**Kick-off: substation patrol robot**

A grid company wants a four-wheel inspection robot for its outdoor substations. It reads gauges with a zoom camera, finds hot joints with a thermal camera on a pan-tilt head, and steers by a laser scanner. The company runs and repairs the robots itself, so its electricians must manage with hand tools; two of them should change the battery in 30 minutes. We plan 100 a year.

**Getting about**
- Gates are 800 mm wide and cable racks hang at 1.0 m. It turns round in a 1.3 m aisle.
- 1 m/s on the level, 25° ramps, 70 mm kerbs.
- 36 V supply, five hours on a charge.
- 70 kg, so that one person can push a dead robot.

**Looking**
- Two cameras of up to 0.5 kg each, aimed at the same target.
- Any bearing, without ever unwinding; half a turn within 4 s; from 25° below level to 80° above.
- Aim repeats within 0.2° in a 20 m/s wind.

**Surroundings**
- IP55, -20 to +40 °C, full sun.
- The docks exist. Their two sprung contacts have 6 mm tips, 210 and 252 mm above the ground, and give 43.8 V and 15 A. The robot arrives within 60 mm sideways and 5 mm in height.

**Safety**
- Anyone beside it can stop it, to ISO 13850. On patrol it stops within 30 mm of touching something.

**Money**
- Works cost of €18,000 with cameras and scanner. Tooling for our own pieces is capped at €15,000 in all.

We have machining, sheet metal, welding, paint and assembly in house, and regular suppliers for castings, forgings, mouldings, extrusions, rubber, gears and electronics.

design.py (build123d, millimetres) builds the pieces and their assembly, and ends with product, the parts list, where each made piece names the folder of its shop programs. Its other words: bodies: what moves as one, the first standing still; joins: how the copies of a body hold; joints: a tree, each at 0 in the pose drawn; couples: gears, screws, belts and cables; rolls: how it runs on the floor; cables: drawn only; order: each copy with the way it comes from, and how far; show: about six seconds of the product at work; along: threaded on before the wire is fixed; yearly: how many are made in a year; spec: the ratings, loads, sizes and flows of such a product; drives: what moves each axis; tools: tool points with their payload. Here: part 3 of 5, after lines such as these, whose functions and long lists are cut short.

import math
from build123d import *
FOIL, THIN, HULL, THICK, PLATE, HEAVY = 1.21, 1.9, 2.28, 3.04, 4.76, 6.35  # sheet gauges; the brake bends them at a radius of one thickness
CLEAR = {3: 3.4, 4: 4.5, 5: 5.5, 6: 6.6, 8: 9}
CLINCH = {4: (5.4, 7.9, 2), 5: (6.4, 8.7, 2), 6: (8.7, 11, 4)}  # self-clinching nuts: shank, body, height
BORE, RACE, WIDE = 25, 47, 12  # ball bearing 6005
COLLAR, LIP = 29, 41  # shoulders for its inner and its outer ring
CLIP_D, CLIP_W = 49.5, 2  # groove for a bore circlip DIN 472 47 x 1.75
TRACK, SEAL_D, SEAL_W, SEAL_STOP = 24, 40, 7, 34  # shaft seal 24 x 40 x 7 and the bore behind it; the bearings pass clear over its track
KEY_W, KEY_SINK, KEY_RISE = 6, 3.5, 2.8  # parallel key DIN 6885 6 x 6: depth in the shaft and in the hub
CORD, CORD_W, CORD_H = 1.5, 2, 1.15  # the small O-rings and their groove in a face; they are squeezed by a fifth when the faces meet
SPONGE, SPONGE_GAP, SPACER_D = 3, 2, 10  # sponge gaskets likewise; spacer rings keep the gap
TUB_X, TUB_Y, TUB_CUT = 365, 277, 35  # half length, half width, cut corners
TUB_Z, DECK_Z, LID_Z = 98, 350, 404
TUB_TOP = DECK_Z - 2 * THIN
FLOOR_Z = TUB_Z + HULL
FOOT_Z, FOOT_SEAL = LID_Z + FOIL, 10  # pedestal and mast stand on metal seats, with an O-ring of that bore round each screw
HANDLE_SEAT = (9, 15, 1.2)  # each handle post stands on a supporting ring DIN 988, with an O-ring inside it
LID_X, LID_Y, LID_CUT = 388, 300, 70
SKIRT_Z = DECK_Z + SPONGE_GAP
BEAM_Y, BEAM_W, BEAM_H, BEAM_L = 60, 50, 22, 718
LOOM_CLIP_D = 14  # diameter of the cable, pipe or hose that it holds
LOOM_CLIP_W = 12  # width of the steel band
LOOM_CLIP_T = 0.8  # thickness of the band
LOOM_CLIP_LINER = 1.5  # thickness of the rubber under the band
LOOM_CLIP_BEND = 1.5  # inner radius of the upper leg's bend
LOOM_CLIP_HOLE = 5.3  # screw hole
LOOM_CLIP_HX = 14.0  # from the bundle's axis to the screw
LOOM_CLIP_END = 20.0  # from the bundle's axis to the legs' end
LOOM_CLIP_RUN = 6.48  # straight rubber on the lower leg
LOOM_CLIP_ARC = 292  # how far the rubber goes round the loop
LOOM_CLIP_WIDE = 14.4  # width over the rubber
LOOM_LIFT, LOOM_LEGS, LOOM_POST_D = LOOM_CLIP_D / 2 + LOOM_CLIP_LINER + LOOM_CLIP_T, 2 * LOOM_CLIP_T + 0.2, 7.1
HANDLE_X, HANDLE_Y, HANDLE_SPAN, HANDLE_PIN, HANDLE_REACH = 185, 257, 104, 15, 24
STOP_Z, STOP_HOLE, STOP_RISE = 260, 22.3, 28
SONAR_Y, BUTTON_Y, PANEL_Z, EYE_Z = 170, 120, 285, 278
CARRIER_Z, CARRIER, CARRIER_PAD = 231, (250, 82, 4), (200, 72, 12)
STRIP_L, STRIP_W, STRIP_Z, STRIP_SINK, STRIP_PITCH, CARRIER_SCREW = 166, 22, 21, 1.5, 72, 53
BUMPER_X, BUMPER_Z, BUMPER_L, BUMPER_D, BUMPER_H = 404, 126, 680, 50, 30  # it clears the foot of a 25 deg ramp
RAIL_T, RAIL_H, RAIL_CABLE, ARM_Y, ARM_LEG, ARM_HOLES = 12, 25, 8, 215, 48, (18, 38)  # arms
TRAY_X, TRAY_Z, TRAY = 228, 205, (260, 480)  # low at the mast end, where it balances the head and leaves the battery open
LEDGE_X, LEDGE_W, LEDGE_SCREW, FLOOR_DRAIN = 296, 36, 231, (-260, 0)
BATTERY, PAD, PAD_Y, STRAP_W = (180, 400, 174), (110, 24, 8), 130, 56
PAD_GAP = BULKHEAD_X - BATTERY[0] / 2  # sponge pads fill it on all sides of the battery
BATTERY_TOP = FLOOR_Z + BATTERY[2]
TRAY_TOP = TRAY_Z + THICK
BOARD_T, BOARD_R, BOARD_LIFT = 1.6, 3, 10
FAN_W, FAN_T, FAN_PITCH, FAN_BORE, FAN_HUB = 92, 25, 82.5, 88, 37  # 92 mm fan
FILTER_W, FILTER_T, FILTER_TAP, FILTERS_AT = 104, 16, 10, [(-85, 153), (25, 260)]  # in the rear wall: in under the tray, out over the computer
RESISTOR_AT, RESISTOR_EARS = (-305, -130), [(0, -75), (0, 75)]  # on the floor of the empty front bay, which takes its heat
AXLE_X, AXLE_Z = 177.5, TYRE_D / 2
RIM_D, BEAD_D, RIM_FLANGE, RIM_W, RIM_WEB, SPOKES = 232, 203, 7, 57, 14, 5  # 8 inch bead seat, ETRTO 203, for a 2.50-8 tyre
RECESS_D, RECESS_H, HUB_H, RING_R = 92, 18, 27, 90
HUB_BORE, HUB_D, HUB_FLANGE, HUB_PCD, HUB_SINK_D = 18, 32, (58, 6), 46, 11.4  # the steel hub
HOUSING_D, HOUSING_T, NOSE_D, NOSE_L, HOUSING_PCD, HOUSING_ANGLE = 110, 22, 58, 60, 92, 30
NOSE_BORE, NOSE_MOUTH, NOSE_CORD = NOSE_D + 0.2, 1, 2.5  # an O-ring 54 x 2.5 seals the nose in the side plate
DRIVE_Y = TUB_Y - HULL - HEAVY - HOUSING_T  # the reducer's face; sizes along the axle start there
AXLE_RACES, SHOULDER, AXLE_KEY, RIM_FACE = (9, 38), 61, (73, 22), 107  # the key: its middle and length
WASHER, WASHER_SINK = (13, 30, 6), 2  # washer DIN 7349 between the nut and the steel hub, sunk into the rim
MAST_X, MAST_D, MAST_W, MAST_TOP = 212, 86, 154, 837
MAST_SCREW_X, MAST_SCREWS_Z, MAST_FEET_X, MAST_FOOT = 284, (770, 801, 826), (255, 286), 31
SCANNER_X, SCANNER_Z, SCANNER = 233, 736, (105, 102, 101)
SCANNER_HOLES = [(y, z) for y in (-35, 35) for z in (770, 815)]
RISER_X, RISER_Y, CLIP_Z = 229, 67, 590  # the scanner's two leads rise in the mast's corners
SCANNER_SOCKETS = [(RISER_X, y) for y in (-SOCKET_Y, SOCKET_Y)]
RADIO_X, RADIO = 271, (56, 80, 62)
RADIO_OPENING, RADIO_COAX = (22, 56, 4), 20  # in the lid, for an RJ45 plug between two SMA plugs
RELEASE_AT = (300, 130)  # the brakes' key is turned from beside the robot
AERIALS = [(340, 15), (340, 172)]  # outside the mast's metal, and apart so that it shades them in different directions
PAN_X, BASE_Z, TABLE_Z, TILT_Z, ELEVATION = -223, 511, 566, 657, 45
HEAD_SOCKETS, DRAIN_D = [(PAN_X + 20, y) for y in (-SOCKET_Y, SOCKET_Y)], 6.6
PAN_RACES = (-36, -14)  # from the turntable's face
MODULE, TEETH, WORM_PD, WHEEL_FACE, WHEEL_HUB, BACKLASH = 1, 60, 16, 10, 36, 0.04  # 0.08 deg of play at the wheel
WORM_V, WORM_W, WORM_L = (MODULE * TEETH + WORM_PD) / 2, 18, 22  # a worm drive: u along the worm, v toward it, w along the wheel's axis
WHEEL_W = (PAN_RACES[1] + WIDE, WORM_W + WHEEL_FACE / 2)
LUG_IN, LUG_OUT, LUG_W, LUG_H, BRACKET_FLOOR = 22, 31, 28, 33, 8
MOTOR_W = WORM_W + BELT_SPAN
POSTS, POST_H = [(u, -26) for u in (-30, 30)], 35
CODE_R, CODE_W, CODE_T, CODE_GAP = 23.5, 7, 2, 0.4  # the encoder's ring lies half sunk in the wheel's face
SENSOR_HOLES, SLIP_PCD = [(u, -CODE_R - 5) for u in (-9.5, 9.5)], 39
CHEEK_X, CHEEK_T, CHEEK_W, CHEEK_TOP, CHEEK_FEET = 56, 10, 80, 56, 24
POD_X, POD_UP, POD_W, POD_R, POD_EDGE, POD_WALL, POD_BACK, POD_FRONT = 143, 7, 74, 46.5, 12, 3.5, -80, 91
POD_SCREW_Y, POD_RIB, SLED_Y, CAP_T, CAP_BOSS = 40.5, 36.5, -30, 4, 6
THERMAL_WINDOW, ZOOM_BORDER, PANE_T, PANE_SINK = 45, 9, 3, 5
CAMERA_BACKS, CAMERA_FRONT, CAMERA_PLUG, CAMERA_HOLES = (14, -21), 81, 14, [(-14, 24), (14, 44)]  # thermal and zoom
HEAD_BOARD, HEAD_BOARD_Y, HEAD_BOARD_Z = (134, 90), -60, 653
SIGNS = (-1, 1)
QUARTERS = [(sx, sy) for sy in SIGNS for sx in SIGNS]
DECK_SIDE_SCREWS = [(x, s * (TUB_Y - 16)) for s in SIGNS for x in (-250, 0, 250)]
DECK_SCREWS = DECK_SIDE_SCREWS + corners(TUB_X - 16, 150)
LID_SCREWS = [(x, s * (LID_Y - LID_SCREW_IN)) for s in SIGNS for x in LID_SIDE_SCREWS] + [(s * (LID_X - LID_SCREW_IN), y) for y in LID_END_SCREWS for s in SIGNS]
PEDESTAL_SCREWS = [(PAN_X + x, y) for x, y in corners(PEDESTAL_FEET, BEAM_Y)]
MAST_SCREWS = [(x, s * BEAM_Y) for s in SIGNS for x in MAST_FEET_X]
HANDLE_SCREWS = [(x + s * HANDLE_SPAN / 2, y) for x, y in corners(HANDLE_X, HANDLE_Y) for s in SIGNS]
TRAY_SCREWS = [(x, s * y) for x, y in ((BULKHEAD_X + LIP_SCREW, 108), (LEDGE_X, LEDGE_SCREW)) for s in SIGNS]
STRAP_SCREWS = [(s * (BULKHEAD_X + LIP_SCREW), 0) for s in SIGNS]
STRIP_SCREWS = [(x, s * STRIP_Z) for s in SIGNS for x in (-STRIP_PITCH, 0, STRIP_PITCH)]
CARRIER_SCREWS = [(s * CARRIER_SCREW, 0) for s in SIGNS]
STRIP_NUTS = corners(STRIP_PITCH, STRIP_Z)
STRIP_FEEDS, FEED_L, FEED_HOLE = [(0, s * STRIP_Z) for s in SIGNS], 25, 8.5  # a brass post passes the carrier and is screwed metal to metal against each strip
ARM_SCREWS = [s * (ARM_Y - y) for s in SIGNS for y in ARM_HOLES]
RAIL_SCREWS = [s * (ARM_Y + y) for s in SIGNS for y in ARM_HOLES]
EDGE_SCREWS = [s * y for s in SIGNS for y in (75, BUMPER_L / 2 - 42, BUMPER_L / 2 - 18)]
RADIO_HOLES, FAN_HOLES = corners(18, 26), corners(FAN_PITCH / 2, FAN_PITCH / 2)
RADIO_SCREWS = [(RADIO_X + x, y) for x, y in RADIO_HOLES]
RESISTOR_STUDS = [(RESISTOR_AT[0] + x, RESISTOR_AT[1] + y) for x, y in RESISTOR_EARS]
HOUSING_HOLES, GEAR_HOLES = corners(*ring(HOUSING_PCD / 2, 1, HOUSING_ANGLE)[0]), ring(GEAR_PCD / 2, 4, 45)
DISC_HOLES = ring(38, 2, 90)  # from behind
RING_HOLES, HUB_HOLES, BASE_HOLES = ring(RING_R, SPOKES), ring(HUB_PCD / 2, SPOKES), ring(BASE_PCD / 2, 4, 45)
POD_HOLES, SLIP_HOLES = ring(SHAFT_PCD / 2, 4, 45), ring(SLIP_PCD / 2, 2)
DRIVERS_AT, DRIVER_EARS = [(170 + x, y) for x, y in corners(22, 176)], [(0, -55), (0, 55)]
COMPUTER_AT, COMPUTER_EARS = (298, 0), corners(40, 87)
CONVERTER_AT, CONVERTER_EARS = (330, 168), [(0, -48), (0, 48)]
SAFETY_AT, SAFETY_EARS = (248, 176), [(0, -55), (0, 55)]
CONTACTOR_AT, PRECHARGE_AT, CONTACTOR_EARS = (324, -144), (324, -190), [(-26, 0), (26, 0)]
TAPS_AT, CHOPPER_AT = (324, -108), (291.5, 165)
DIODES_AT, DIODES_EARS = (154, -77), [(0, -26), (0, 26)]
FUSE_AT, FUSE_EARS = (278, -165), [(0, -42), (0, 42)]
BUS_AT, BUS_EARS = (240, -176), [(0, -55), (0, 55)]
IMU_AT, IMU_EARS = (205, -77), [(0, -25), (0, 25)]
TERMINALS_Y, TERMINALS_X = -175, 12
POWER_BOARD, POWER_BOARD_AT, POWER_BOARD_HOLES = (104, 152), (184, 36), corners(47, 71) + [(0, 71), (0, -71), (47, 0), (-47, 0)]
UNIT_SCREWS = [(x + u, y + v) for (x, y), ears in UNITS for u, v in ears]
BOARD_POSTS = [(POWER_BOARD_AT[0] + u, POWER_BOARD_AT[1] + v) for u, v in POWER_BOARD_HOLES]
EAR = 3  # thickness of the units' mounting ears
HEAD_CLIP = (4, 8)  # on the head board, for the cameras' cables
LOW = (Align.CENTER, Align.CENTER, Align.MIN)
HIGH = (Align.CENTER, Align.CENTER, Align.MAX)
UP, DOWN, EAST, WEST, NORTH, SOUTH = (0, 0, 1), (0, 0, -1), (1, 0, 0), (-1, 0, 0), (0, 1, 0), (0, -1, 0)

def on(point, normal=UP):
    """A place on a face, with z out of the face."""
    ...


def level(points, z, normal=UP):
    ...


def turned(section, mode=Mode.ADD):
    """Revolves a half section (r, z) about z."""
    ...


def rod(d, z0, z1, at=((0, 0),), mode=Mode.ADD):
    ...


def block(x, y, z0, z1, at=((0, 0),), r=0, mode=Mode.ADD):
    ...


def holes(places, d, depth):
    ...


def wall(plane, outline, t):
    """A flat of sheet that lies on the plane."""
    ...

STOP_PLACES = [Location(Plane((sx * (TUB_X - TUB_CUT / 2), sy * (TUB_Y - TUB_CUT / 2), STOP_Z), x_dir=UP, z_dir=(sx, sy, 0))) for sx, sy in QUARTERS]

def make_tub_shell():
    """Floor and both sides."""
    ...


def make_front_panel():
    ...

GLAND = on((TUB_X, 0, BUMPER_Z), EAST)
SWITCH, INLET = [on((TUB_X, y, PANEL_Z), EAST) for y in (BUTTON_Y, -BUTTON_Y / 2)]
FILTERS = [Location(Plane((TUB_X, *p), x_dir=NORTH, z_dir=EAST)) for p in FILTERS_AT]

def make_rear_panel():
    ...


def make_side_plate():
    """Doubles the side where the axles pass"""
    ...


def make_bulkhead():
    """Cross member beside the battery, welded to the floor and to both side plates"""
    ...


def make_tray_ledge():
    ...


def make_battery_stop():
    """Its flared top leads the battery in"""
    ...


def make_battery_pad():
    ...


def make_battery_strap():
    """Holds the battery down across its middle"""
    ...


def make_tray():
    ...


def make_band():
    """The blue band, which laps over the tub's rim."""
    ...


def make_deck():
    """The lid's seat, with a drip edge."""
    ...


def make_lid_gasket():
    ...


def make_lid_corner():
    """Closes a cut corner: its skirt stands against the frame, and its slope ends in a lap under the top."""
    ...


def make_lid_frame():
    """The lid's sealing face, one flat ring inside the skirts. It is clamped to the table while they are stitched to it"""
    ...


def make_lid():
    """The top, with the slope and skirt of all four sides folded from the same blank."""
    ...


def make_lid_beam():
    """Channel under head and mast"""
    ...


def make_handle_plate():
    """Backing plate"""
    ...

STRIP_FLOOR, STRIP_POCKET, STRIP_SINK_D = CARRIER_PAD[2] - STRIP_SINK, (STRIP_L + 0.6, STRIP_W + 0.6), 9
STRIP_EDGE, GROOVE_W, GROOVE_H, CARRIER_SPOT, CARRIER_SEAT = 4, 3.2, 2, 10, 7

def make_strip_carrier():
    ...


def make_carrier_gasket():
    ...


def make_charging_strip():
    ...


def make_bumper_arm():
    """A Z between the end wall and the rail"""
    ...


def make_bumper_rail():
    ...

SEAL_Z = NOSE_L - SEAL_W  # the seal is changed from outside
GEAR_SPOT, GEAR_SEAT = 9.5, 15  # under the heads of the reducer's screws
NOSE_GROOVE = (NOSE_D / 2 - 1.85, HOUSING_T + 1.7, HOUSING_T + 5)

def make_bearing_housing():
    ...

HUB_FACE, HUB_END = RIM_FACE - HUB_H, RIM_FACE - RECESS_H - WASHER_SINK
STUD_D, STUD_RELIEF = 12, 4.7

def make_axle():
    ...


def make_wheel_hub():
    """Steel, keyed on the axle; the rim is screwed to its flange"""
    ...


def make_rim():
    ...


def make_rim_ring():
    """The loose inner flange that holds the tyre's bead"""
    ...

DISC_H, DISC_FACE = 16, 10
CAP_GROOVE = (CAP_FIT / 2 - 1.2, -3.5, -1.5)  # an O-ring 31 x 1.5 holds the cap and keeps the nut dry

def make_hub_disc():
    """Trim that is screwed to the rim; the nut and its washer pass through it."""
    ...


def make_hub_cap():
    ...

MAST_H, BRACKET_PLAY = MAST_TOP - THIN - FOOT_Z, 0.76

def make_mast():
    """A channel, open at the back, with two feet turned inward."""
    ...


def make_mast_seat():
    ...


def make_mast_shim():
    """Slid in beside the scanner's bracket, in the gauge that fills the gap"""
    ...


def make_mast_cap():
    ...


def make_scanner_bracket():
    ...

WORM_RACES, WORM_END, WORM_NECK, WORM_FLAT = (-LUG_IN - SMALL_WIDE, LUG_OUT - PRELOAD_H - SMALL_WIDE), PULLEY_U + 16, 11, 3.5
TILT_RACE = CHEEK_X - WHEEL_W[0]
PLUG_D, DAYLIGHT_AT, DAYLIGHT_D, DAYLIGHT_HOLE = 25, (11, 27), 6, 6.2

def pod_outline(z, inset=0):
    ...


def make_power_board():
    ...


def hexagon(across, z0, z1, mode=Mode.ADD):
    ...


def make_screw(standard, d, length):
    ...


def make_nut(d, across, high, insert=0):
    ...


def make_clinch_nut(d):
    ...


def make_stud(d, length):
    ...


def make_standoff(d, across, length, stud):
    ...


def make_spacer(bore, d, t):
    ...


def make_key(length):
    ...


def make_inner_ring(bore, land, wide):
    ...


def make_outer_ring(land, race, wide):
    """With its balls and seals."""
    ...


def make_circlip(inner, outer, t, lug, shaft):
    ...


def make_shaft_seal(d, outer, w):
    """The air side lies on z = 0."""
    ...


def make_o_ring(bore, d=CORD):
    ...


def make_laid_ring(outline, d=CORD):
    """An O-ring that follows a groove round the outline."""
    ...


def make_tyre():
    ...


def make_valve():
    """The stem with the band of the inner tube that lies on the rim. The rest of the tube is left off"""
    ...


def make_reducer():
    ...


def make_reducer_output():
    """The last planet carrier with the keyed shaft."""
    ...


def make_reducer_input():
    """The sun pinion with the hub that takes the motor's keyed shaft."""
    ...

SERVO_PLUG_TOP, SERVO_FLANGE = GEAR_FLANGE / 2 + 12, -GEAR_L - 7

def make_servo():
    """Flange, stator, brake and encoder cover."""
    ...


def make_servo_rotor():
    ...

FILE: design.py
def make_encoder_head():
    """It hangs from z = 0 over the ring."""
    with BuildPart() as head:
        block(26, 7, -4, 0, [(0, SENSOR_HOLES[0][1])])
        block(11, 13, WHEEL_W[1] + CODE_T / 2 + CODE_GAP - POST_H, 0, [(0, -CODE_R)])
        rod(3.2, -4, 0, SENSOR_HOLES, Mode.SUBTRACT)
    return head.part


SLIP_H, SLIP_EXIT, SLIP_CORE, SLIP_TAIL = 33, 20, 7.8, 10


def make_slip_ring():
    with BuildPart() as capsule:
        rod(SLIP_PCD + 7, 0, 2.4)
        rod(22, 0, SLIP_H)
        rod(SLIP_CORE + 0.4, 0, SLIP_H - 3, mode=Mode.SUBTRACT)
        rod(CLEAR[3], 0, 2.4, SLIP_HOLES, Mode.SUBTRACT)
    return capsule.part


def make_slip_rotor():
    with BuildPart() as rotor:
        turned([(0, -SLIP_TAIL), (SLIP_CORE / 2, -SLIP_TAIL, 0.5), (SLIP_CORE / 2, SLIP_H - 3.3), (0, SLIP_H - 3.3)])
    return rotor.part


def camera_mount(s, back):
    holes([on((x, SLED_Y, z), SOUTH) for x, z in CAMERA_HOLES], 3, 6)
    block(12, 7, back - 2, back, [(s * CAMERA_PLUG, -POD_UP)])


def make_thermal_camera():
    with BuildPart() as camera:
        block(42, 50, CAMERA_BACKS[0], 52, [(0, SLED_Y + 25)], 3)
        turned([(0, 52), (17, 52), (17, 62), (21, 66), (21, CAMERA_FRONT), (18, CAMERA_FRONT), (17, 78), (0, 79)])
        camera_mount(-1, CAMERA_BACKS[0])
    return camera.part


def make_zoom_camera():
    """A block of 50 x 60 x 90 with its 12 mm Ethernet board behind it, and its daylight sensor beside the lens."""
    with BuildPart() as camera:
        block(50, -2 * SLED_Y, CAMERA_BACKS[1], 76, [(2, 0)], 3)
        turned([(0, 76), (21, 76), (21, CAMERA_FRONT), (19, CAMERA_FRONT), (19, 78), (0, 79)])
        rod(DAYLIGHT_D - 1, 76, CAMERA_FRONT - 1, [DAYLIGHT_AT])
        camera_mount(1, CAMERA_BACKS[1])
    return camera.part


def make_germanium_window():
    with BuildPart() as pane:
        rod(THERMAL_WINDOW - 1, 0, PANE_T)
    return pane.part


def make_glass_window():
    with BuildPart() as pane:
        extrude(pod_outline(0, ZOOM_BORDER + 0.5), amount=PANE_T)
        rod(DAYLIGHT_D + 0.1, 0, PANE_T, [DAYLIGHT_AT], Mode.SUBTRACT)
    return pane.part


def make_pod_plug():
    """Tight in its hole, with a bead behind the wall."""
    r = PLUG_D / 2
    with BuildPart() as plug:
        turned([(0, -1), (r - 2.5, -1), (r - 2.5, -POD_WALL - 3), (r - 0.5, -POD_WALL - 3), (r + 1, -POD_WALL - 0.3), (r + 0.5, -POD_WALL - 0.3), (r + 0.5, 0), (r + 1, 0), (r + 1, 1.5, 0.6), (0, 1.5)])
    return plug.part


SCANNER_PLAN = [(0, -SCANNER[1] / 2, 6), (SCANNER[0], -SCANNER[1] / 2, 45), (SCANNER[0], SCANNER[1] / 2, 45), (0, SCANNER[1] / 2, 6)]


def make_scanner_body():
    with BuildPart() as body:
        wall(Plane.XY.offset(13), SCANNER_PLAN, SCANNER[2] - 13)
        holes([on((0, y, z - SCANNER_Z), WEST) for y, z in SCANNER_HOLES], 5, 9)
    return body.part


SCANNER_PLUG = (70, -20)


def make_scanner_base():
    with BuildPart() as base:
        wall(Plane.XY, SCANNER_PLAN, 13)
        rod(14, -12, 0, [SCANNER_PLUG, (SCANNER_PLUG[0], 20), (SCANNER_PLUG[0] - 20, 20)])
    return base.part


def make_scanner_hood():
    with BuildPart() as hood:
        turned([(0, 0), (50, 0), (54, 1), (54, 7, 2), (38, 12), (38, 15), (51, 44), (50, 61, 1.5), (30, 64.5), (0, 66)])
    return hood.part


RADIO_SEAL_IN, RADIO_JACK, RADIO_TAIL = 3.5, 3, 10


def radio_outline(inset=0):
    with BuildSketch() as outline:
        RectangleRounded(RADIO[0] - 2 * inset, RADIO[1] - 2 * inset, 8 - inset)
    return outline.sketch


def make_radio():
    """Its sockets reach through the lid, inside the O-ring in its foot."""
    with BuildPart() as radio:
        extrude(radio_outline(), amount=RADIO[2])
        fillet(radio.edges().group_by(Axis.Z)[-1], 4)
        with BuildSketch():
            add(radio_outline(RADIO_SEAL_IN - CORD_W / 2))
            add(radio_outline(RADIO_SEAL_IN + CORD_W / 2), mode=Mode.SUBTRACT)
        extrude(amount=CORD_H, mode=Mode.SUBTRACT)
        block(14, 16, -RADIO_JACK, 0)
        rod(6.35, -RADIO_TAIL, 0, [(0, s * RADIO_COAX) for s in SIGNS])
        holes(level(RADIO_HOLES, 0, DOWN), 4, 9)
    return radio.part


AERIAL_TAIL = 10


def make_aerial():
    with BuildPart() as aerial:
        turned([(0, -AERIAL_TAIL), (6, -AERIAL_TAIL, 0.5), (6, 0), (10, 0), (10, 20, 1), (6.5, 30), (5, 190, 2), (0, 190)])
    return aerial.part


def make_handle_posts():
    at = [(s * HANDLE_SPAN / 2, 0) for s in SIGNS]
    with BuildPart() as posts:
        rod(14, 0, HANDLE_PIN + 5, at)
        fillet(posts.edges().group_by(Axis.Z)[-1], 2)
        block(8.3, 12, HANDLE_PIN - 4, HANDLE_PIN + 5, [(x, 2) for x, _ in at], mode=Mode.SUBTRACT)
        holes([on((HANDLE_SPAN, 0, HANDLE_PIN), EAST)], 3.1, 2 * HANDLE_SPAN)
        rod(5, 0, 9, at, Mode.SUBTRACT)
    return posts.part


def make_handle_bail():
    """Folded down toward +y."""
    x = HANDLE_SPAN / 2
    with BuildPart() as bail:
        with BuildLine(Plane.XY.offset(HANDLE_PIN)) as path:
            FilletPolyline((-x, 0), (-x, HANDLE_REACH), (x, HANDLE_REACH), (x, 0), radius=10)
        with BuildSketch(Plane((-x, 0, HANDLE_PIN), z_dir=NORTH)):
            Circle(3.98)
        sweep(path=path.line)
        with Locations(*[on((s * x, 0, HANDLE_PIN), EAST) for s in SIGNS]):
            Cylinder(4, 8)
            Cylinder(1.5, 13)
    return bail.part


STOP_DEEP = 32


def make_stop_body():
    """With its contacts and their terminal cover."""
    with BuildPart() as body:
        turned([(0, 6 - STOP_DEEP), (10, 6 - STOP_DEEP, 0.5), (10, -14), (11, -14), (11, 1), (14.5, 1), (14.5, 9, 1), (9.2, 9), (9.2, 2), (0, 2)])
        block(14, 12, -STOP_DEEP, 6 - STOP_DEEP, r=1)
    return body.part


def make_stop_head():
    with BuildPart() as head:
        turned([(0, 7), (9, 7), (9, 15), (16.5, 15, 1), (16.5, STOP_RISE), (0, STOP_RISE)])
        fillet(head.edges().group_by(Axis.Z)[-1], 6)
    return head.part


def make_stop_legend():
    with BuildPart() as legend:
        turned([(11.1, 0), (21.5, 0), (21.5, 1), (11.1, 1)])
    return legend.part


def make_panel_unit(d, head, high, deep):
    """A sensor, button or vent that sits in a panel hole, with its face at z = high."""
    with BuildPart() as unit:
        turned([(0, -deep), (d / 2, -deep, 0.5), (d / 2, 0), (head / 2, 0), (head / 2, high, 0.6), (0.36 * head, high), (0.36 * head, high - 0.5), (0, high - 0.5)])
    return unit.part


def make_main_switch():
    with BuildPart() as switch:
        turned([(0, -45), (10, -45), (10, -14), (11, -14), (11, 0), (19, 0), (19, 9, 2), (0, 9)])
        block(34, 8, 9, 21, r=3)
    return switch.part


RELEASE_DEEP = 45


def make_release_switch():
    """With its key drawn out. The barrel doesn't turn, and the contact blocks, which clip on after the nut, are drawn as slim as the thread"""
    with BuildPart() as switch:
        turned([(0, -RELEASE_DEEP), (10, -RELEASE_DEEP), (10, -14), (11, -14), (11, 0), (15, 0), (15, 9, 1.5), (9.5, 9), (9.5, 12, 0.5), (0, 12)])
        block(2, 8, 4, 12, mode=Mode.SUBTRACT)
    return switch.part


def make_fan_frame():
    """With closed corners, which bear long screws. It blows toward its struts, on z = 0."""
    with BuildPart() as case:
        block(FAN_W, FAN_W, 0, FAN_T, r=4)
        rod(FAN_BORE, 0, FAN_T, mode=Mode.SUBTRACT)
        rod(FAN_HUB, 0, 3)
        with PolarLocations(0, 2, angular_range=180):
            Box(FAN_W - 2, 4, 3, align=LOW)
        rod(CLEAR[4], 0, FAN_T, FAN_HOLES, Mode.SUBTRACT)
    return case.part


def make_fan_rotor():
    """Its blades are flat"""
    low, high = 3.4, FAN_T - 0.5
    with BuildPart() as rotor:
        rod(FAN_HUB, low, high)
        with Locations((0, 0, (low + high) / 2)), PolarLocations((FAN_HUB + FAN_BORE) / 4 - 2.5, 7):
            Box((FAN_BORE - FAN_HUB) / 2 + 1, 22, 1.2, rotation=(45, 0, 0))
    return rotor.part


def make_air_filter():
    """Its louvres shed the rain toward -y. The mat behind them and the seal on its back are left off"""
    w = FAN_PITCH - 8
    with BuildPart() as case:
        block(FILTER_W, FILTER_W, 0, FILTER_T, r=6)
        chamfer(case.edges().group_by(Axis.Z)[-1], 2)
        rod(FAN_BORE, 0, FILTER_T / 2, mode=Mode.SUBTRACT)
        block(w, FAN_W, 2, FILTER_T, mode=Mode.SUBTRACT)
        with Locations((0, 0, FILTER_T - 4)), GridLocations(0, 8, 1, 11):
            Box(w + 2, 11, 1.2, rotation=(-35, 0, 0))
        holes(level(FAN_HOLES, 0, DOWN), 4, FILTER_TAP)
    return case.part


def make_gland():
    with BuildPart() as gland:
        rod(12, -8, 5.5)
        hexagon(15, 0, 3.5)
        turned([(0, 5.5), (8.4, 5.5), (8.4, 17), (6, 22), (0, 22)])
        rod(6.5, -8, 22, mode=Mode.SUBTRACT)
    return gland.part


SOCKET_TAIL, PLUG_IN, PLUG_ARM = 15, 4.5, (29, 0, 26)


def make_lid_socket():
    with BuildPart() as socket:
        turned([(0, -SOCKET_TAIL), (8, -SOCKET_TAIL), (8, 0), (10, 0), (10, 4, 0.4), (6, 4), (6, -5), (0, -5)])
    return socket.part


def make_lid_plug():
    with BuildPart() as plug:
        turned([(0, 0), (6, 0, 0.4), (6, 8.5), (10, 8.5), (10, 14), (9.5, 14), (9.5, PLUG_ARM[2] + 9.5, 3), (0, PLUG_ARM[2] + 9.5)])
        with Locations(on(PLUG_ARM, EAST)):
            Cylinder(8.7, PLUG_ARM[0], align=HIGH)
    return plug.part


RING_T, RING_END = 1, (21.8, 0, 2.8)


def make_ring_terminal():
    with BuildPart() as terminal:
        rod(9.5, 0, RING_T)
        block(9, 4.8, 0, RING_T, [(4.5, 0)])
        rod(4.3, 0, RING_T, mode=Mode.SUBTRACT)
        with Locations(on(RING_END, EAST)):
            Cylinder(3.35, 13.5, align=HIGH)
    return terminal.part


CLIP_REACH, RISER_REACH = 14, MAST_W / 2 - THICK - RISER_Y


def make_cable_clip(reach):
    """Its foot lies on z = 0, and the cables run along x."""
    with BuildPart() as clip:
        block(19, 19, 0, 2, r=2)
        block(6, 10, 2, reach + 5)
        holes([on((3, 0, reach), EAST)], 6.6, 6)
    return clip.part


def make_loom_clip_band():
    r, b = LOOM_CLIP_D / 2 + LOOM_CLIP_LINER + LOOM_CLIP_T / 2, LOOM_CLIP_BEND + LOOM_CLIP_T / 2  # to the middle of the band: the loop, the upper leg's bend
    zl, zu = r + LOOM_CLIP_T / 2, 1.5 * LOOM_CLIP_T + 0.2
    fall = math.asin((zl - zu - b) / (r + b))
    xb = (r + b) * math.cos(fall)
    deg = math.degrees(fall)
    with BuildPart() as band:
        with BuildLine(Plane.XZ) as path:
            Line((LOOM_CLIP_END, LOOM_CLIP_T / 2), (0, LOOM_CLIP_T / 2))
            CenterArc((0, zl), r, -90, -270 - deg)
            CenterArc((xb, zu + b), b, 180 - deg, 90 + deg)
            Line((xb, zu), (LOOM_CLIP_END, zu))
        with BuildSketch(Plane(origin=(LOOM_CLIP_END, 0, LOOM_CLIP_T / 2), x_dir=(0, 1, 0), z_dir=(-1, 0, 0))):
            Rectangle(LOOM_CLIP_W, LOOM_CLIP_T)
        sweep(path=path.line)
        with Locations((LOOM_CLIP_HX, 0)):
            Cylinder(LOOM_CLIP_HOLE / 2, 10, mode=Mode.SUBTRACT)
        fillet(band.edges().filter_by(Axis.Z).group_by(Axis.X)[-1], 0.4 * LOOM_CLIP_W)  # the legs' rounded ends
    return band.part


def make_loom_clip_liner():
    r = LOOM_CLIP_D / 2 + LOOM_CLIP_LINER  # the band's inside
    zl = r + LOOM_CLIP_T
    with BuildPart() as liner:
        with BuildSketch(Plane.YZ) as channel:  # a channel that grips the band's edges
            with Locations((0, (LOOM_CLIP_T + LOOM_CLIP_LINER - 0.8) / 2)):
                Rectangle(LOOM_CLIP_WIDE, LOOM_CLIP_T + LOOM_CLIP_LINER + 0.8)
            with Locations((0, LOOM_CLIP_T / 2)):
                Rectangle(LOOM_CLIP_W + 0.1, LOOM_CLIP_T + 0.1, mode=Mode.SUBTRACT)
            with Locations((0, -0.5)):
                Rectangle(LOOM_CLIP_W - 4, 1.2, mode=Mode.SUBTRACT)
        extrude(amount=LOOM_CLIP_RUN)
        revolve(channel.sketch, axis=Axis((0, 0, zl), (0, 1, 0)), revolution_arc=LOOM_CLIP_ARC)
        split(bisect_by=Plane.XY)  # the screw presses the lips flat on the face below
    return liner.part


def make_contact_edge():
    with BuildPart() as edge:
        wall(Plane.XZ.offset(-BUMPER_L / 2), [(0, -BUMPER_H / 2), (BUMPER_D, -BUMPER_H / 2, 11), (BUMPER_D, BUMPER_H / 2, 11), (0, BUMPER_H / 2)], BUMPER_L)
        holes([on((0, y, 0), WEST) for y in RAIL_SCREWS + EDGE_SCREWS], 5, 12)
    return edge.part


TERMINAL_H, DATA_X = 14, 42

def make_battery():
    """With two handles, a keyed, touch-proof socket and one for CAN. Nothing lies over the sockets, whichever way round it stands."""
    with BuildPart() as battery:
        block(*BATTERY[:2], 0, BATTERY[2], r=6)
        block(4 * TERMINALS_X, 22, BATTERY[2], BATTERY[2] + TERMINAL_H, [(0, TERMINALS_Y)], 3)
        rod(14, BATTERY[2], BATTERY[2] + TERMINAL_H, [(DATA_X, TERMINALS_Y)])
        with BuildSketch(*[Plane.XZ.offset(s * PAD_Y) for s in SIGNS]):
            with Locations((0, BATTERY[2])):
                RectangleRounded(130, 80, 16)
                RectangleRounded(106, 60, 8, mode=Mode.SUBTRACT)
        extrude(amount=9, both=True)
    return battery.part


def tray_unit(x, y, high, ears, sockets, fins=0):
    """A cased unit on a foot plate, with sockets on top."""
    block(max(x, 2 * max(u for u, _ in ears) + 12), max(y, 2 * max(v for _, v in ears) + 12), 0, EAR, r=3)
    block(x, y, EAR, high, r=3)
    if fins:
        block(3, y, high - 6, high, [((k - (fins - 1) / 2) * 7, 0) for k in range(fins)], mode=Mode.SUBTRACT)
    block(12, 12, high, high + SOCKET_H, sockets, 1)
    rod(CLEAR[4], 0, EAR, ears, Mode.SUBTRACT)


SOCKET_H = 5
DRIVER_H, DRIVER_SOCKETS = 60, {name: (0, 40 - 16 * k) for k, name in enumerate(("motor", "encoder", "supply", "stop", "bus in", "bus out"))}
COMPUTER_H, COMPUTER_SOCKETS = 42, {name: (-48, 17 * k - 68) for k, name in enumerate(("fan", "supply", "scanner", "inertial", "dock", "signals", "head", "radio", "bus"))}
CONVERTER_H, CONVERTER_SOCKETS = 30, {"in": (-17, -22), "out": (-17, 22)}
SAFETY_H, SAFETY_SOCKETS = 48, {"in": (0, -36), "out": (18, -36), "watch": (-18, -36)}
CONTACTOR_H, PRECHARGE_H, CONTACTOR_SOCKETS = 45, 28, {"in": (-10, -9), "out": (10, -9), "coil": (0, 11)}
DIODES_H, DIODES_SOCKETS = 26, {"dock": (-12, -11), "inlet": (12, 11), "out": (12, -11)}
FUSE_H, FUSE_SOCKETS = 22, {"in": (0, -24), "out": (0, 24)}
BUS_H, BUS_SOCKETS = 26, {(pole, k): (s * 14, 14 * k - 42) for pole, s in (("plus", -1), ("minus", 1)) for k in range(7)}
TAPS_SOCKETS = {"in": (-13, 0), "converter": (0, 0), "precharge": (13, 0)}
CHOPPER_H, RESISTOR_H, RESISTOR_SOCKETS = 35, 30, {"in": (0, -55)}
IMU_H = 18


def make_servo_driver():
    with BuildPart() as unit:
        tray_unit(34, 98, DRIVER_H, DRIVER_EARS, list(DRIVER_SOCKETS.values()))
    return unit.part


def make_computer():
    with BuildPart() as unit:
        tray_unit(118, 160, COMPUTER_H, COMPUTER_EARS, list(COMPUTER_SOCKETS.values()), 11)
    return unit.part


def make_converter():
    with BuildPart() as unit:
        tray_unit(50, 82, CONVERTER_H, CONVERTER_EARS, list(CONVERTER_SOCKETS.values()), 3)
    return unit.part


def make_contactor():
    with BuildPart() as unit:
        tray_unit(40, 40, CONTACTOR_H, CONTACTOR_EARS, list(CONTACTOR_SOCKETS.values()))
    return unit.part


def make_precharge_relay():
    with BuildPart() as unit:
        tray_unit(40, 40, PRECHARGE_H, CONTACTOR_EARS, list(CONTACTOR_SOCKETS.values()))
    return unit.part


def make_safety_relay():
    with BuildPart() as unit:
        tray_unit(60, 98, SAFETY_H, SAFETY_EARS, list(SAFETY_SOCKETS.values()))
    return unit.part


def make_charging_diodes():
    with BuildPart() as unit:
        tray_unit(44, 40, DIODES_H, DIODES_EARS, list(DIODES_SOCKETS.values()))
    return unit.part


def make_fuse_holder():
    with BuildPart() as unit:
        tray_unit(22, 70, FUSE_H, FUSE_EARS, list(FUSE_SOCKETS.values()))
    return unit.part


def make_tap_fuses():
    with BuildPart() as unit:
        tray_unit(40, 24, FUSE_H, CONTACTOR_EARS, list(TAPS_SOCKETS.values()))
    return unit.part


def make_brake_chopper():
    with BuildPart() as unit:
        tray_unit(22, 70, CHOPPER_H, FUSE_EARS, list(FUSE_SOCKETS.values()))
    return unit.part


def make_brake_resistor():
    with BuildPart() as unit:
        tray_unit(60, 130, RESISTOR_H, RESISTOR_EARS, list(RESISTOR_SOCKETS.values()), 8)
    return unit.part


def make_bus_block():
    with BuildPart() as unit:
        tray_unit(48, 98, BUS_H, BUS_EARS, list(BUS_SOCKETS.values()))
    return unit.part


def make_inertial_unit():
    with BuildPart() as unit:
        tray_unit(36, 36, IMU_H, IMU_EARS, [(0, 0)])
    return unit.part


# ---------------------------------------------------------------- places
def frame(origin, x, z):
    return Location(Plane(origin, x_dir=x, z_dir=z))


def spot(place, *point):
    return tuple(round(v, 3) for v in (place * Pos(*point)).position)


def way(place, direction):
    return tuple(round(b - a, 4) for a, b in zip(place.position, (place * Pos(*direction)).position))


AXLES = [frame((sx * AXLE_X, sy * DRIVE_Y, AXLE_Z), (-sy, 0, 0), (0, sy, 0)) for sx, sy in QUARTERS]
SHAFTS = [axle * Rot(0, 0, 90) for axle in AXLES]
SERVOS = [axle * Rot(0, 0, 90 * sy * (sx > 0)) for axle, (sx, sy) in zip(AXLES, QUARTERS)]  # under the tray the plugs face the end wall
RIMS = [shaft * Pos(0, 0, RIM_FACE) * Rot(180, 0, 0) for shaft in SHAFTS]
HUBS = [shaft * Pos(0, 0, RIM_FACE - RECESS_H) for shaft in SHAFTS]
HANDLES = [Pos(sx * HANDLE_X, sy * HANDLE_Y, LID_Z + HANDLE_SEAT[2]) * Rot(0, 0, 90 + 90 * sy) for sx, sy in QUARTERS]
CONTACTS = frame((-TUB_X - SPONGE_GAP, 0, CARRIER_Z), SOUTH, WEST)
SONARS = [on((sx * TUB_X, sy * SONAR_Y, PANEL_Z), (sx, 0, 0)) for sx, sy in QUARTERS]
BUTTON, EYE, DRAIN = on((-TUB_X, BUTTON_Y, PANEL_Z), WEST), on((-TUB_X, 0, EYE_Z), WEST), on((*FLOOR_DRAIN, TUB_Z), DOWN)
RELEASE, FAN, RESISTOR = Pos(*RELEASE_AT, LID_Z), FILTERS[0] * Pos(0, 0, -HULL - FAN_T), Pos(*RESISTOR_AT, FLOOR_Z)
DRIVERS = [Pos(x, y, TRAY_TOP) * Rot(0, 0, 0 if y > 0 else 180) for x, y in DRIVERS_AT]
COMPUTER, CONVERTER, FUSE, BUS, IMU = [Pos(*p, TRAY_TOP) for p in (COMPUTER_AT, CONVERTER_AT, FUSE_AT, BUS_AT, IMU_AT)]
SAFETY, CONTACTOR, PRECHARGE, DIODES, TAPS, CHOPPER = [Pos(*p, TRAY_TOP) for p in (SAFETY_AT, CONTACTOR_AT, PRECHARGE_AT, DIODES_AT, TAPS_AT, CHOPPER_AT)]
PADS = [*[frame((sx * BATTERY[0] / 2, sy * PAD_Y, TRAY_Z - 20), NORTH, (sx, 0, 0)) for sx, sy in QUARTERS], *[frame((0, s * BATTERY[1] / 2, FLOOR_Z + 22), EAST, (0, s, 0)) for s in SIGNS],
        *[Pos(0, s * STRAP_W / 4, BATTERY_TOP) for s in SIGNS]]
POWER = Pos(*POWER_BOARD_AT, TRAY_TOP + BOARD_LIFT)
LIDAR = Pos(SCANNER_X, 0, SCANNER_Z)
PAN, TILT = Pos(PAN_X, 0, TABLE_Z), frame((PAN_X - CHEEK_X, 0, TILT_Z), NORTH, EAST)
GEARS = [PAN, TILT]
WHEELS = [PAN, TILT * Rot(0, 0, -ELEVATION)]
WORMS = [gear * frame((0, WORM_V, WORM_W), SOUTH, EAST) * Rot(0, 0, turn) for gear, turn in zip(GEARS, (0, ELEVATION * TEETH))]
STEPPERS = [gear * frame((LUG_IN, WORM_V, MOTOR_W), x, EAST) for gear, x in zip(GEARS, (DOWN, NORTH))]  # the pan motor's socket faces away from the slip ring
LUG_FACES = [gear * frame((LUG_OUT, 0, 0), NORTH, EAST) for gear in GEARS]
CHEEKS = [TILT, TILT * Pos(0, 0, 2 * CHEEK_X + CHEEK_T)]
HALVES = [frame((PAN_X, 0, TILT_Z), (0, s, 0), (s, 0, 0)) for s in SIGNS]
TILT_SHAFT = HALVES[1] * Rot(0, 0, -ELEVATION)
PODS = [Pos(PAN_X + s * POD_X, 0, TILT_Z) * Rot(90 - ELEVATION, 0, 0) * Pos(0, POD_UP, 0) for s in SIGNS]
BRAIN = frame((PAN_X, HEAD_BOARD_Y - BOARD_T, HEAD_BOARD_Z), WEST, NORTH)
BOARD_CLIP = BRAIN * frame((*HEAD_CLIP, BOARD_T), NORTH, UP)
SLIP = PAN * Pos(0, 0, POST_H + THICK)
FEEDS = [CONTACTS * frame((x, y, STRIP_FLOOR - FEED_L), EAST, DOWN) for x, y in STRIP_FEEDS]
SOCKETS = level(HEAD_SOCKETS + SCANNER_SOCKETS, LID_Z)
PLUGS = [frame((x, y, LID_Z - PLUG_IN), (0, y, 0), UP) for x, y in HEAD_SOCKETS + SCANNER_SOCKETS]
LOOM_ANCHOR = DECK_SIDE_SCREWS[-2]  # this screw of the deck holds a clip too
LOOM_CLIPS = [frame((0, -BEAM_Y, LID_Z - THIN - BEAM_H), EAST, DOWN), frame((*LOOM_ANCHOR, DECK_Z), NORTH, UP) * Pos(-LOOM_CLIP_HX, 0)]
BONDED = (8.7, 14, 1)  # bonded seal M8

# Screws by their work: standard, thread, length. Those of the two feed posts carry current and go in bare. All others, and every nut but the wheels' own locking ones, are set with medium thread locker,
# which seals the thread; those that pass an outer wall without a seal of their own have sealant under the head too. Neither is drawn
SCREWS = {"Housing screw": ("ISO7380", 8, 25), "Reducer screw": ("ISO4762", 5, 25), "Servo screw": ("ISO4762", 5, 16), "Ring screw": ("ISO7380", 6, 16), "Deck screw": ("ISO7380", 5, 10), "Lid screw": ("ISO4762", 5, 10), "Tray screw": ("ISO4762", 5, 8),
          "Unit screw": ("ISO4762", 4, 8), "Board screw": ("ISO7380", 3, 6), "Head board screw": ("ISO7380", 3, 6), "Handle screw": ("ISO4762", 5, 12), "Foot screw": ("ISO4762", 6, 14), "Plate screw": ("ISO7380", 6, 12), "Base screw": ("ISO4762", 6, 14),
          "Strip screw": ("ISO10642", 4, 20), "Feed screw": ("ISO4762", 4, 8), "Carrier screw": ("ISO4762", 5, 16), "Arm screw": ("ISO4762", 5, 8), "Rail screw": ("ISO4762", 5, 25), "Edge screw": ("ISO4762", 5, 20),
          "Mast screw": ("ISO7380", 4, 10), "Scanner screw": ("ISO7380", 5, 10), "Radio screw": ("ISO4762", 4, 8), "Bracket screw": ("ISO4762", 5, 16), "Cheek screw": ("ISO4762", 5, 20),
          "Cartridge screw": ("ISO4762", 4, 20), "Shell screw": ("ISO7380", 4, 16), "Stepper screw": ("ISO4762", 3, 12), "Retainer screw": ("ISO7380", 3, 6), "Post screw": ("ISO7380", 4, 8),
          "Encoder screw": ("ISO7380", 3, 8), "Slip ring screw": ("ISO7380", 3, 6), "Pod screw": ("ISO7380", 3, 12), "Sled screw": ("ISO4762", 3, 10), "Camera screw": ("ISO7380", 3, 10),
          "Cap screw": ("ISO7380", 3, 12), "Hood screw": ("ISO7380", 3, 8), "Hub screw": ("ISO10642", 5, 16), "Strap screw": ("ISO4762", 5, 8),
          "Disc screw": ("ISO4762", 3, 14), "Fan screw": ("ISO4762", 4, 35), "Filter screw": ("ISO7380", 4, 10), "Clip screw": ("ISO4762", 5, 12)}


def screws(name, places):
    screw = make_screw(*SCREWS[name])
    return [place * screw for place in places]


def copies(piece, places):
    return [place * piece for place in places]


def each(frames, places):
    return [f * place for f in frames for place in places]


def key_place(d, z):
    return frame((d / 2 - KEY_SINK, 0, z), UP, EAST)


def behind(places, t=HULL):
    return each(places, [on((0, 0, -t), DOWN)])


if __name__ == "__main__":
    inner, outer = make_inner_ring(BORE, 32, WIDE), make_outer_ring(32, RACE, WIDE)
    clinch4, clinch5, clinch6, spacer = *[make_clinch_nut(d) for d in CLINCH], make_spacer(5.3, SPACER_D, SPONGE_GAP)
    seal, clip, key = make_shaft_seal(TRACK, SEAL_D, SEAL_W), make_circlip(LIP, CLIP_D, 1.75, 6.4, False), make_key(20)
    lid_socket, lid_plug = make_lid_socket(), make_lid_plug()
    axle_races = each(AXLES, [Pos(0, 0, z) for z in AXLE_RACES])
    head_races = [PAN * Pos(0, 0, z) for z in PAN_RACES] + each(HALVES, [Pos(0, 0, TILT_RACE)])
    worm_races = each(WORMS, [Pos(0, 0, z) for z in WORM_RACES])
    mast_sides = [on((MAST_SCREW_X, s * MAST_W / 2, z), (0, s, 0)) for s in SIGNS for z in MAST_SCREWS_Z]
    assembly = Compound(children=[
        Location() * make_tub_shell(),  # Tub shell-1
        Location() * make_front_panel(),  # Front panel-1
        Location() * make_rear_panel(),  # Rear panel-1
        *copies(make_side_plate(), [frame((0, s * (TUB_Y - HULL), 0), (s, 0, 0), (0, -s, 0)) for s in SIGNS]),  # Side plate
        *copies(make_bulkhead(), [Rot(0, 0, 180), Location()]),  # Bulkhead
        *copies(make_battery_stop(), [Rot(0, 0, turn) * Pos(0, BATTERY[1] / 2 + PAD_GAP + 2 * HULL, FLOOR_Z) for turn in (180, 0)]),  # Battery stop
        *copies(make_tray_ledge(), [Pos(LEDGE_X, 0, 0) * Rot(0, 0, turn) for turn in (180, 0)]),  # Tray ledge
        *copies(clinch5, level(DECK_SCREWS, TUB_TOP - HULL, DOWN)),  # Deck nut
        *copies(clinch5, level(TRAY_SCREWS, TRAY_Z - HULL, DOWN)),  # Tray nut
        *copies(clinch5, level(STRAP_SCREWS, TRAY_Z - HULL, DOWN)),  # Strap nut
        *copies(clinch5, each([CONTACTS], level(CARRIER_SCREWS, -SPONGE_GAP - HULL, DOWN))),  # Carrier nut
        Location() * make_band(),  # Band-1
        Location() * make_deck(),  # Deck-1
        *screws("Deck screw", level([p for p in DECK_SCREWS if p != LOOM_ANCHOR], DECK_Z)),  # Deck screw
        Pos(0, 0, DECK_Z - (SPONGE - SPONGE_GAP) / 2) * make_lid_gasket(),  # Lid gasket-1
        *copies(spacer, level(LID_SCREWS, DECK_Z)),  # Lid spacer
        Location() * make_lid(),  # Lid-1
        *copies(make_lid_corner(), [frame((sx * (LID_X - LID_CUT / 2), sy * (LID_Y - LID_CUT / 2), SKIRT_Z), (sy, -sx, 0), UP) for sx, sy in QUARTERS]),  # Lid corner
        Pos(0, 0, SKIRT_Z) * make_lid_frame(),  # Lid frame-1
        *copies(make_lid_beam(), [Pos(0, s * BEAM_Y, LID_Z - THIN) for s in SIGNS]),  # Lid beam
        *copies(clinch5, level(LID_SCREWS, SKIRT_Z + THICK)),  # Lid nut
        *screws("Lid screw", level(LID_SCREWS, DECK_Z - THIN, DOWN)),  # Lid screw
        LOOM_CLIPS[0] * Pos(LOOM_CLIP_HX, 0, -BEAM_H) * make_spacer(5, LOOM_POST_D, BEAM_H),  # Loom post-1
        *copies(make_loom_clip_band(), LOOM_CLIPS),  # Loom clip
        *copies(make_loom_clip_liner(), LOOM_CLIPS),  # Loom clip liner
        *screws("Clip screw", each(LOOM_CLIPS, [Pos(LOOM_CLIP_HX, 0, LOOM_LEGS)])),  # Clip screw
        *copies(make_handle_posts(), HANDLES),  # Handle posts
        *copies(make_handle_bail(), HANDLES),  # Handle bail
        *copies(make_spacer(*HANDLE_SEAT), level(HANDLE_SCREWS, LID_Z)),  # Handle seat
        *copies(make_o_ring(HANDLE_SEAT[0] - 2 * CORD), level(HANDLE_SCREWS, LID_Z + HANDLE_SEAT[2] / 2)),  # Handle seal
        *copies(make_handle_plate(), each(HANDLES, [Pos(0, 0, -HANDLE_SEAT[2] - THIN - THICK)])),  # Handle plate
        *screws("Handle screw", level(HANDLE_SCREWS, LID_Z - THIN - THICK, DOWN)),  # Handle screw

        *copies(make_bearing_housing(), AXLES),  # Bearing housing
        *copies(make_o_ring(2 * NOSE_GROOVE[0], NOSE_CORD), each(AXLES, [Pos(0, 0, sum(NOSE_GROOVE[1:]) / 2)])),  # Housing seal
        *copies(make_spacer(*BONDED), each(AXLES, level(HOUSING_HOLES, HOUSING_T + HEAVY))),  # Bonded seal
        *screws("Housing screw", each(AXLES, level(HOUSING_HOLES, HOUSING_T + HEAVY + BONDED[2]))),  # Housing screw
        *copies(inner, axle_races),  # Axle bearing inner
        *copies(outer, axle_races),  # Axle bearing outer
        *copies(clip, each(AXLES, [Pos(0, 0, AXLE_RACES[0] - 1.75)])),  # Axle circlip
        *copies(seal, each(AXLES, [on((0, 0, SEAL_Z + SEAL_W), DOWN)])),  # Axle seal
        *copies(make_axle(), SHAFTS),  # Axle
        *copies(make_wheel_hub(), SHAFTS),  # Wheel hub
        *screws("Hub screw", each(HUBS, level(HUB_HOLES, -0.1))),  # Hub screw
        *copies(make_key(AXLE_KEY[1]), each(SHAFTS, [key_place(HUB_BORE, AXLE_KEY[0])])),  # Axle key
        *copies(make_reducer(), AXLES),  # Reducer
        *copies(make_reducer_output(), SHAFTS),  # Reducer output
        *copies(make_reducer_input(), AXLES),  # Reducer input
        *copies(make_servo(), SERVOS),  # Servo motor
        *copies(make_servo_rotor(), AXLES),  # Servo rotor
        *screws("Servo screw", each(AXLES, level(GEAR_HOLES, SERVO_FLANGE, DOWN))),  # Servo screw
        *screws("Reducer screw", each(AXLES, level(GEAR_HOLES, GEAR_SEAT))),  # Reducer screw
        *copies(make_rim(), RIMS),  # Rim
        *copies(make_tyre(), each(RIMS, [Pos(0, 0, (RIM_FLANGE + RIM_W) / 2)])),  # Tyre
        *copies(make_valve(), RIMS),  # Tyre valve
        *copies(make_rim_ring(), each(RIMS, [Pos(0, 0, RIM_W)])),  # Rim ring
        *screws("Ring screw", each(RIMS, level(RING_HOLES, RIM_W + PLATE))),  # Ring screw
        *copies(make_hub_disc(), HUBS),  # Hub disc
        *screws("Disc screw", each(RIMS, level(DISC_HOLES, HUB_H))),  # Disc screw
        *copies(make_spacer(*WASHER), each(SHAFTS, [Pos(0, 0, HUB_END)])),  # Wheel washer
        *copies(make_nut(STUD_D, 18, 10.8, 3.6), each(SHAFTS, [Pos(0, 0, HUB_END + WASHER[2])])),  # Wheel nut
        *copies(make_hub_cap(), each(HUBS, [Pos(0, 0, DISC_FACE)])),  # Hub cap
        *copies(make_o_ring(2 * CAP_GROOVE[0]), each(HUBS, [Pos(0, 0, DISC_FACE + sum(CAP_GROOVE[1:]) / 2)])),  # Hub seal

        CONTACTS * Pos(0, 0, -(SPONGE + SPONGE_GAP) / 2) * make_carrier_gasket(),  # Carrier gasket-1
        *copies(spacer, each([CONTACTS], level(CARRIER_SCREWS, -SPONGE_GAP))),  # Carrier spacer
        CONTACTS * make_strip_carrier(),  # Strip carrier-1
        *copies(make_charging_strip(), [CONTACTS * Pos(0, s * STRIP_Z, STRIP_FLOOR) for s in SIGNS]),  # Charging strip
        *screws("Strip screw", each([CONTACTS], level(STRIP_SCREWS, STRIP_FLOOR + PLATE))),  # Strip screw
        *copies(make_nut(4, 7, 3.2), each([CONTACTS], level(STRIP_NUTS, 0, DOWN))),  # Strip nut
        *copies(make_nut(4, 7, FEED_L), each([CONTACTS], level(STRIP_FEEDS, STRIP_FLOOR, DOWN))),  # Feed post
        *copies(make_ring_terminal(), FEEDS),  # Ring terminal
        *copies(make_spacer(4.1, 7.6, 0.9), each(FEEDS, [Pos(0, 0, RING_T)])),  # Feed washer
        *screws("Feed screw", each(FEEDS, [Pos(0, 0, RING_T + 0.9)])),  # Feed screw
        *screws("Carrier screw", each([CONTACTS], level(CARRIER_SCREWS, CARRIER_SEAT))),  # Carrier screw
        *copies(make_stop_legend(), STOP_PLACES),  # Stop legend
        *copies(make_stop_body(), STOP_PLACES),  # Stop body
        *copies(make_stop_head(), STOP_PLACES),  # Stop head
        *copies(make_nut(22, 26, 2.5), behind(STOP_PLACES + SONARS + [BUTTON, SWITCH, INLET]) + behind([RELEASE], THIN)),  # Panel nut
        *copies(make_panel_unit(22, 27, 1.5, 22), SONARS),  # Sonar
        BUTTON * make_panel_unit(22, 25, 4, 24),  # Start button-1
        SWITCH * make_main_switch(),  # Main switch-1
        RELEASE * make_release_switch(),  # Release switch-1
        INLET * make_panel_unit(22, 28, 14, 24),  # Charging socket-1
        EYE * make_panel_unit(8, 10, 1.5, 20),  # Dock sensor-1
        *copies(make_nut(8, 13, 4), behind([EYE])),  # Sensor nut
        *copies(make_air_filter(), FILTERS),  # Air filter
        FAN * make_fan_frame(),  # Fan frame-1
        FAN * make_fan_rotor(),  # Fan rotor-1
        *screws("Fan screw", each([FAN], level(FAN_HOLES, 0, DOWN))),  # Fan screw
        *screws("Filter screw", each(FILTERS[1:], level(FAN_HOLES, -HULL, DOWN))),  # Filter screw
        DRAIN * make_panel_unit(12, 17, 4, 6),  # Drain-1
        *copies(make_aerial(), level(AERIALS, LID_Z)),  # Aerial
        GLAND * make_gland(),  # Gland-1
        *copies(make_nut(12, 15, 2.8), behind([GLAND, DRAIN]) + behind(level(AERIALS, LID_Z), THIN)),  # Gland nut
        *copies(lid_socket, SOCKETS[:2]),  # Head socket
        *copies(lid_socket, SOCKETS[2:]),  # Scanner socket
        *copies(make_nut(16, 19, 3), behind(SOCKETS, THIN)),  # Socket nut
        *copies(lid_plug, PLUGS[:2]),  # Head plug
        *copies(lid_plug, PLUGS[2:]),  # Scanner plug
        *copies(make_bumper_arm(), [Pos(TUB_X, s * ARM_Y, BUMPER_Z) * Rot(90 - 90 * s, 0, 0) for s in SIGNS]),  # Bumper arm
        *copies(clinch5, [on((TUB_X + THICK, y, BUMPER_Z), EAST) for y in ARM_SCREWS]),  # Arm nut
        *screws("Arm screw", [on((TUB_X - HULL, y, BUMPER_Z), WEST) for y in ARM_SCREWS]),  # Arm screw
        Pos(BUMPER_X - RAIL_T / 2, 0, BUMPER_Z) * make_bumper_rail(),  # Bumper rail-1
        Pos(BUMPER_X, 0, BUMPER_Z) * make_contact_edge(),  # Contact edge-1
        *screws("Rail screw", [on((BUMPER_X - RAIL_T - THICK, y, BUMPER_Z), WEST) for y in RAIL_SCREWS]),  # Rail screw
        *screws("Edge screw", [on((BUMPER_X - RAIL_T, y, BUMPER_Z), WEST) for y in EDGE_SCREWS]),  # Edge screw

        Pos(0, 0, FLOOR_Z) * make_battery(),  # Battery-1
        *copies(make_battery_pad(), each(PADS, [Pos(0, 0, (PAD_GAP - PAD[2]) / 2)])),  # Battery pad
        Location() * make_battery_strap(),  # Battery strap-1
        *screws("Strap screw", level(STRAP_SCREWS, TRAY_Z + HULL)),  # Strap screw
        Pos(0, 0, TRAY_Z) * make_tray(),  # Tray-1
        *copies(clinch4, level(UNIT_SCREWS, TRAY_Z, DOWN)),  # Unit nut
        *screws("Tray screw", level(TRAY_SCREWS, TRAY_TOP)),  # Tray screw
        *copies(make_servo_driver(), DRIVERS),  # Servo driver
        COMPUTER * make_computer(),  # Computer-1
        CONVERTER * make_converter(),  # Converter-1
        CONTACTOR * make_contactor(),  # Contactor-1
        PRECHARGE * make_precharge_relay(),  # Precharge relay-1
        SAFETY * make_safety_relay(),  # Safety relay-1
        DIODES * make_charging_diodes(),  # Charging diodes-1
        FUSE * make_fuse_holder(),  # Main fuse-1
        TAPS * make_tap_fuses(),  # Tap fuses-1
        CHOPPER * make_brake_chopper(),  # Brake chopper-1
        RESISTOR * make_brake_resistor(),  # Brake resistor-1
        *copies(make_stud(4, 12), level(RESISTOR_STUDS, TUB_Z)),  # Resistor stud
        *copies(make_nut(4, 7, 3.2), level(RESISTOR_STUDS, FLOOR_Z + EAR)),  # Resistor nut
        BUS * make_bus_block(),  # Bus block-1
        IMU * make_inertial_unit(),  # Inertial unit-1
        *screws("Unit screw", level(UNIT_SCREWS, TRAY_TOP + EAR)),  # Unit screw
        *copies(make_standoff(3, 5.5, BOARD_LIFT, 6), level(BOARD_POSTS, TRAY_TOP)),  # Power board post
        POWER * make_power_board(),  # Power board-1
        *screws("Board screw", each([POWER], level(POWER_BOARD_HOLES, BOARD_T))),  # Board screw

        Location() * make_mast(),  # Mast-1
        Pos(0, 0, LID_Z) * make_mast_seat(),  # Mast seat-1
        *copies(make_mast_shim(), [frame((MAST_SCREW_X, s * (MAST_W / 2 - THICK), 0), (s, 0, 0), (0, -s, 0)) for s in SIGNS]),  # Mast shim
        Location() * make_mast_cap(),  # Mast cap-1
        Location() * make_scanner_bracket(),  # Scanner bracket-1
        *copies(clinch4, behind(mast_sides, 2 * THICK + BRACKET_PLAY)),  # Mast nut
        *screws("Mast screw", mast_sides),  # Mast screw
        *copies(make_cable_clip(RISER_REACH), [frame((RISER_X, s * (RISER_Y + RISER_REACH), CLIP_Z), UP, (0, -s, 0)) for s in SIGNS]),  # Mast clip
        LIDAR * make_scanner_body(),  # Scanner body-1
        LIDAR * make_scanner_base(),  # Scanner base-1
        LIDAR * Pos(SCANNER[1] / 2, 0, SCANNER[2]) * make_scanner_hood(),  # Scanner hood-1
        *screws("Scanner screw", [on((SCANNER_X - THICK, y, z), WEST) for y, z in SCANNER_HOLES]),  # Scanner screw
        Pos(RADIO_X, 0, LID_Z) * make_radio(),  # Radio-1
        Pos(RADIO_X, 0, LID_Z + CORD_H / 2) * make_laid_ring(radio_outline(RADIO_SEAL_IN)),  # Radio seal-1
        *screws("Radio screw", level(RADIO_SCREWS, LID_Z - THIN, DOWN)),  # Radio screw
        *copies(clinch6, level(PEDESTAL_SCREWS, FOOT_Z + THIN) + level(MAST_SCREWS, FOOT_Z + THICK)),  # Foot nut
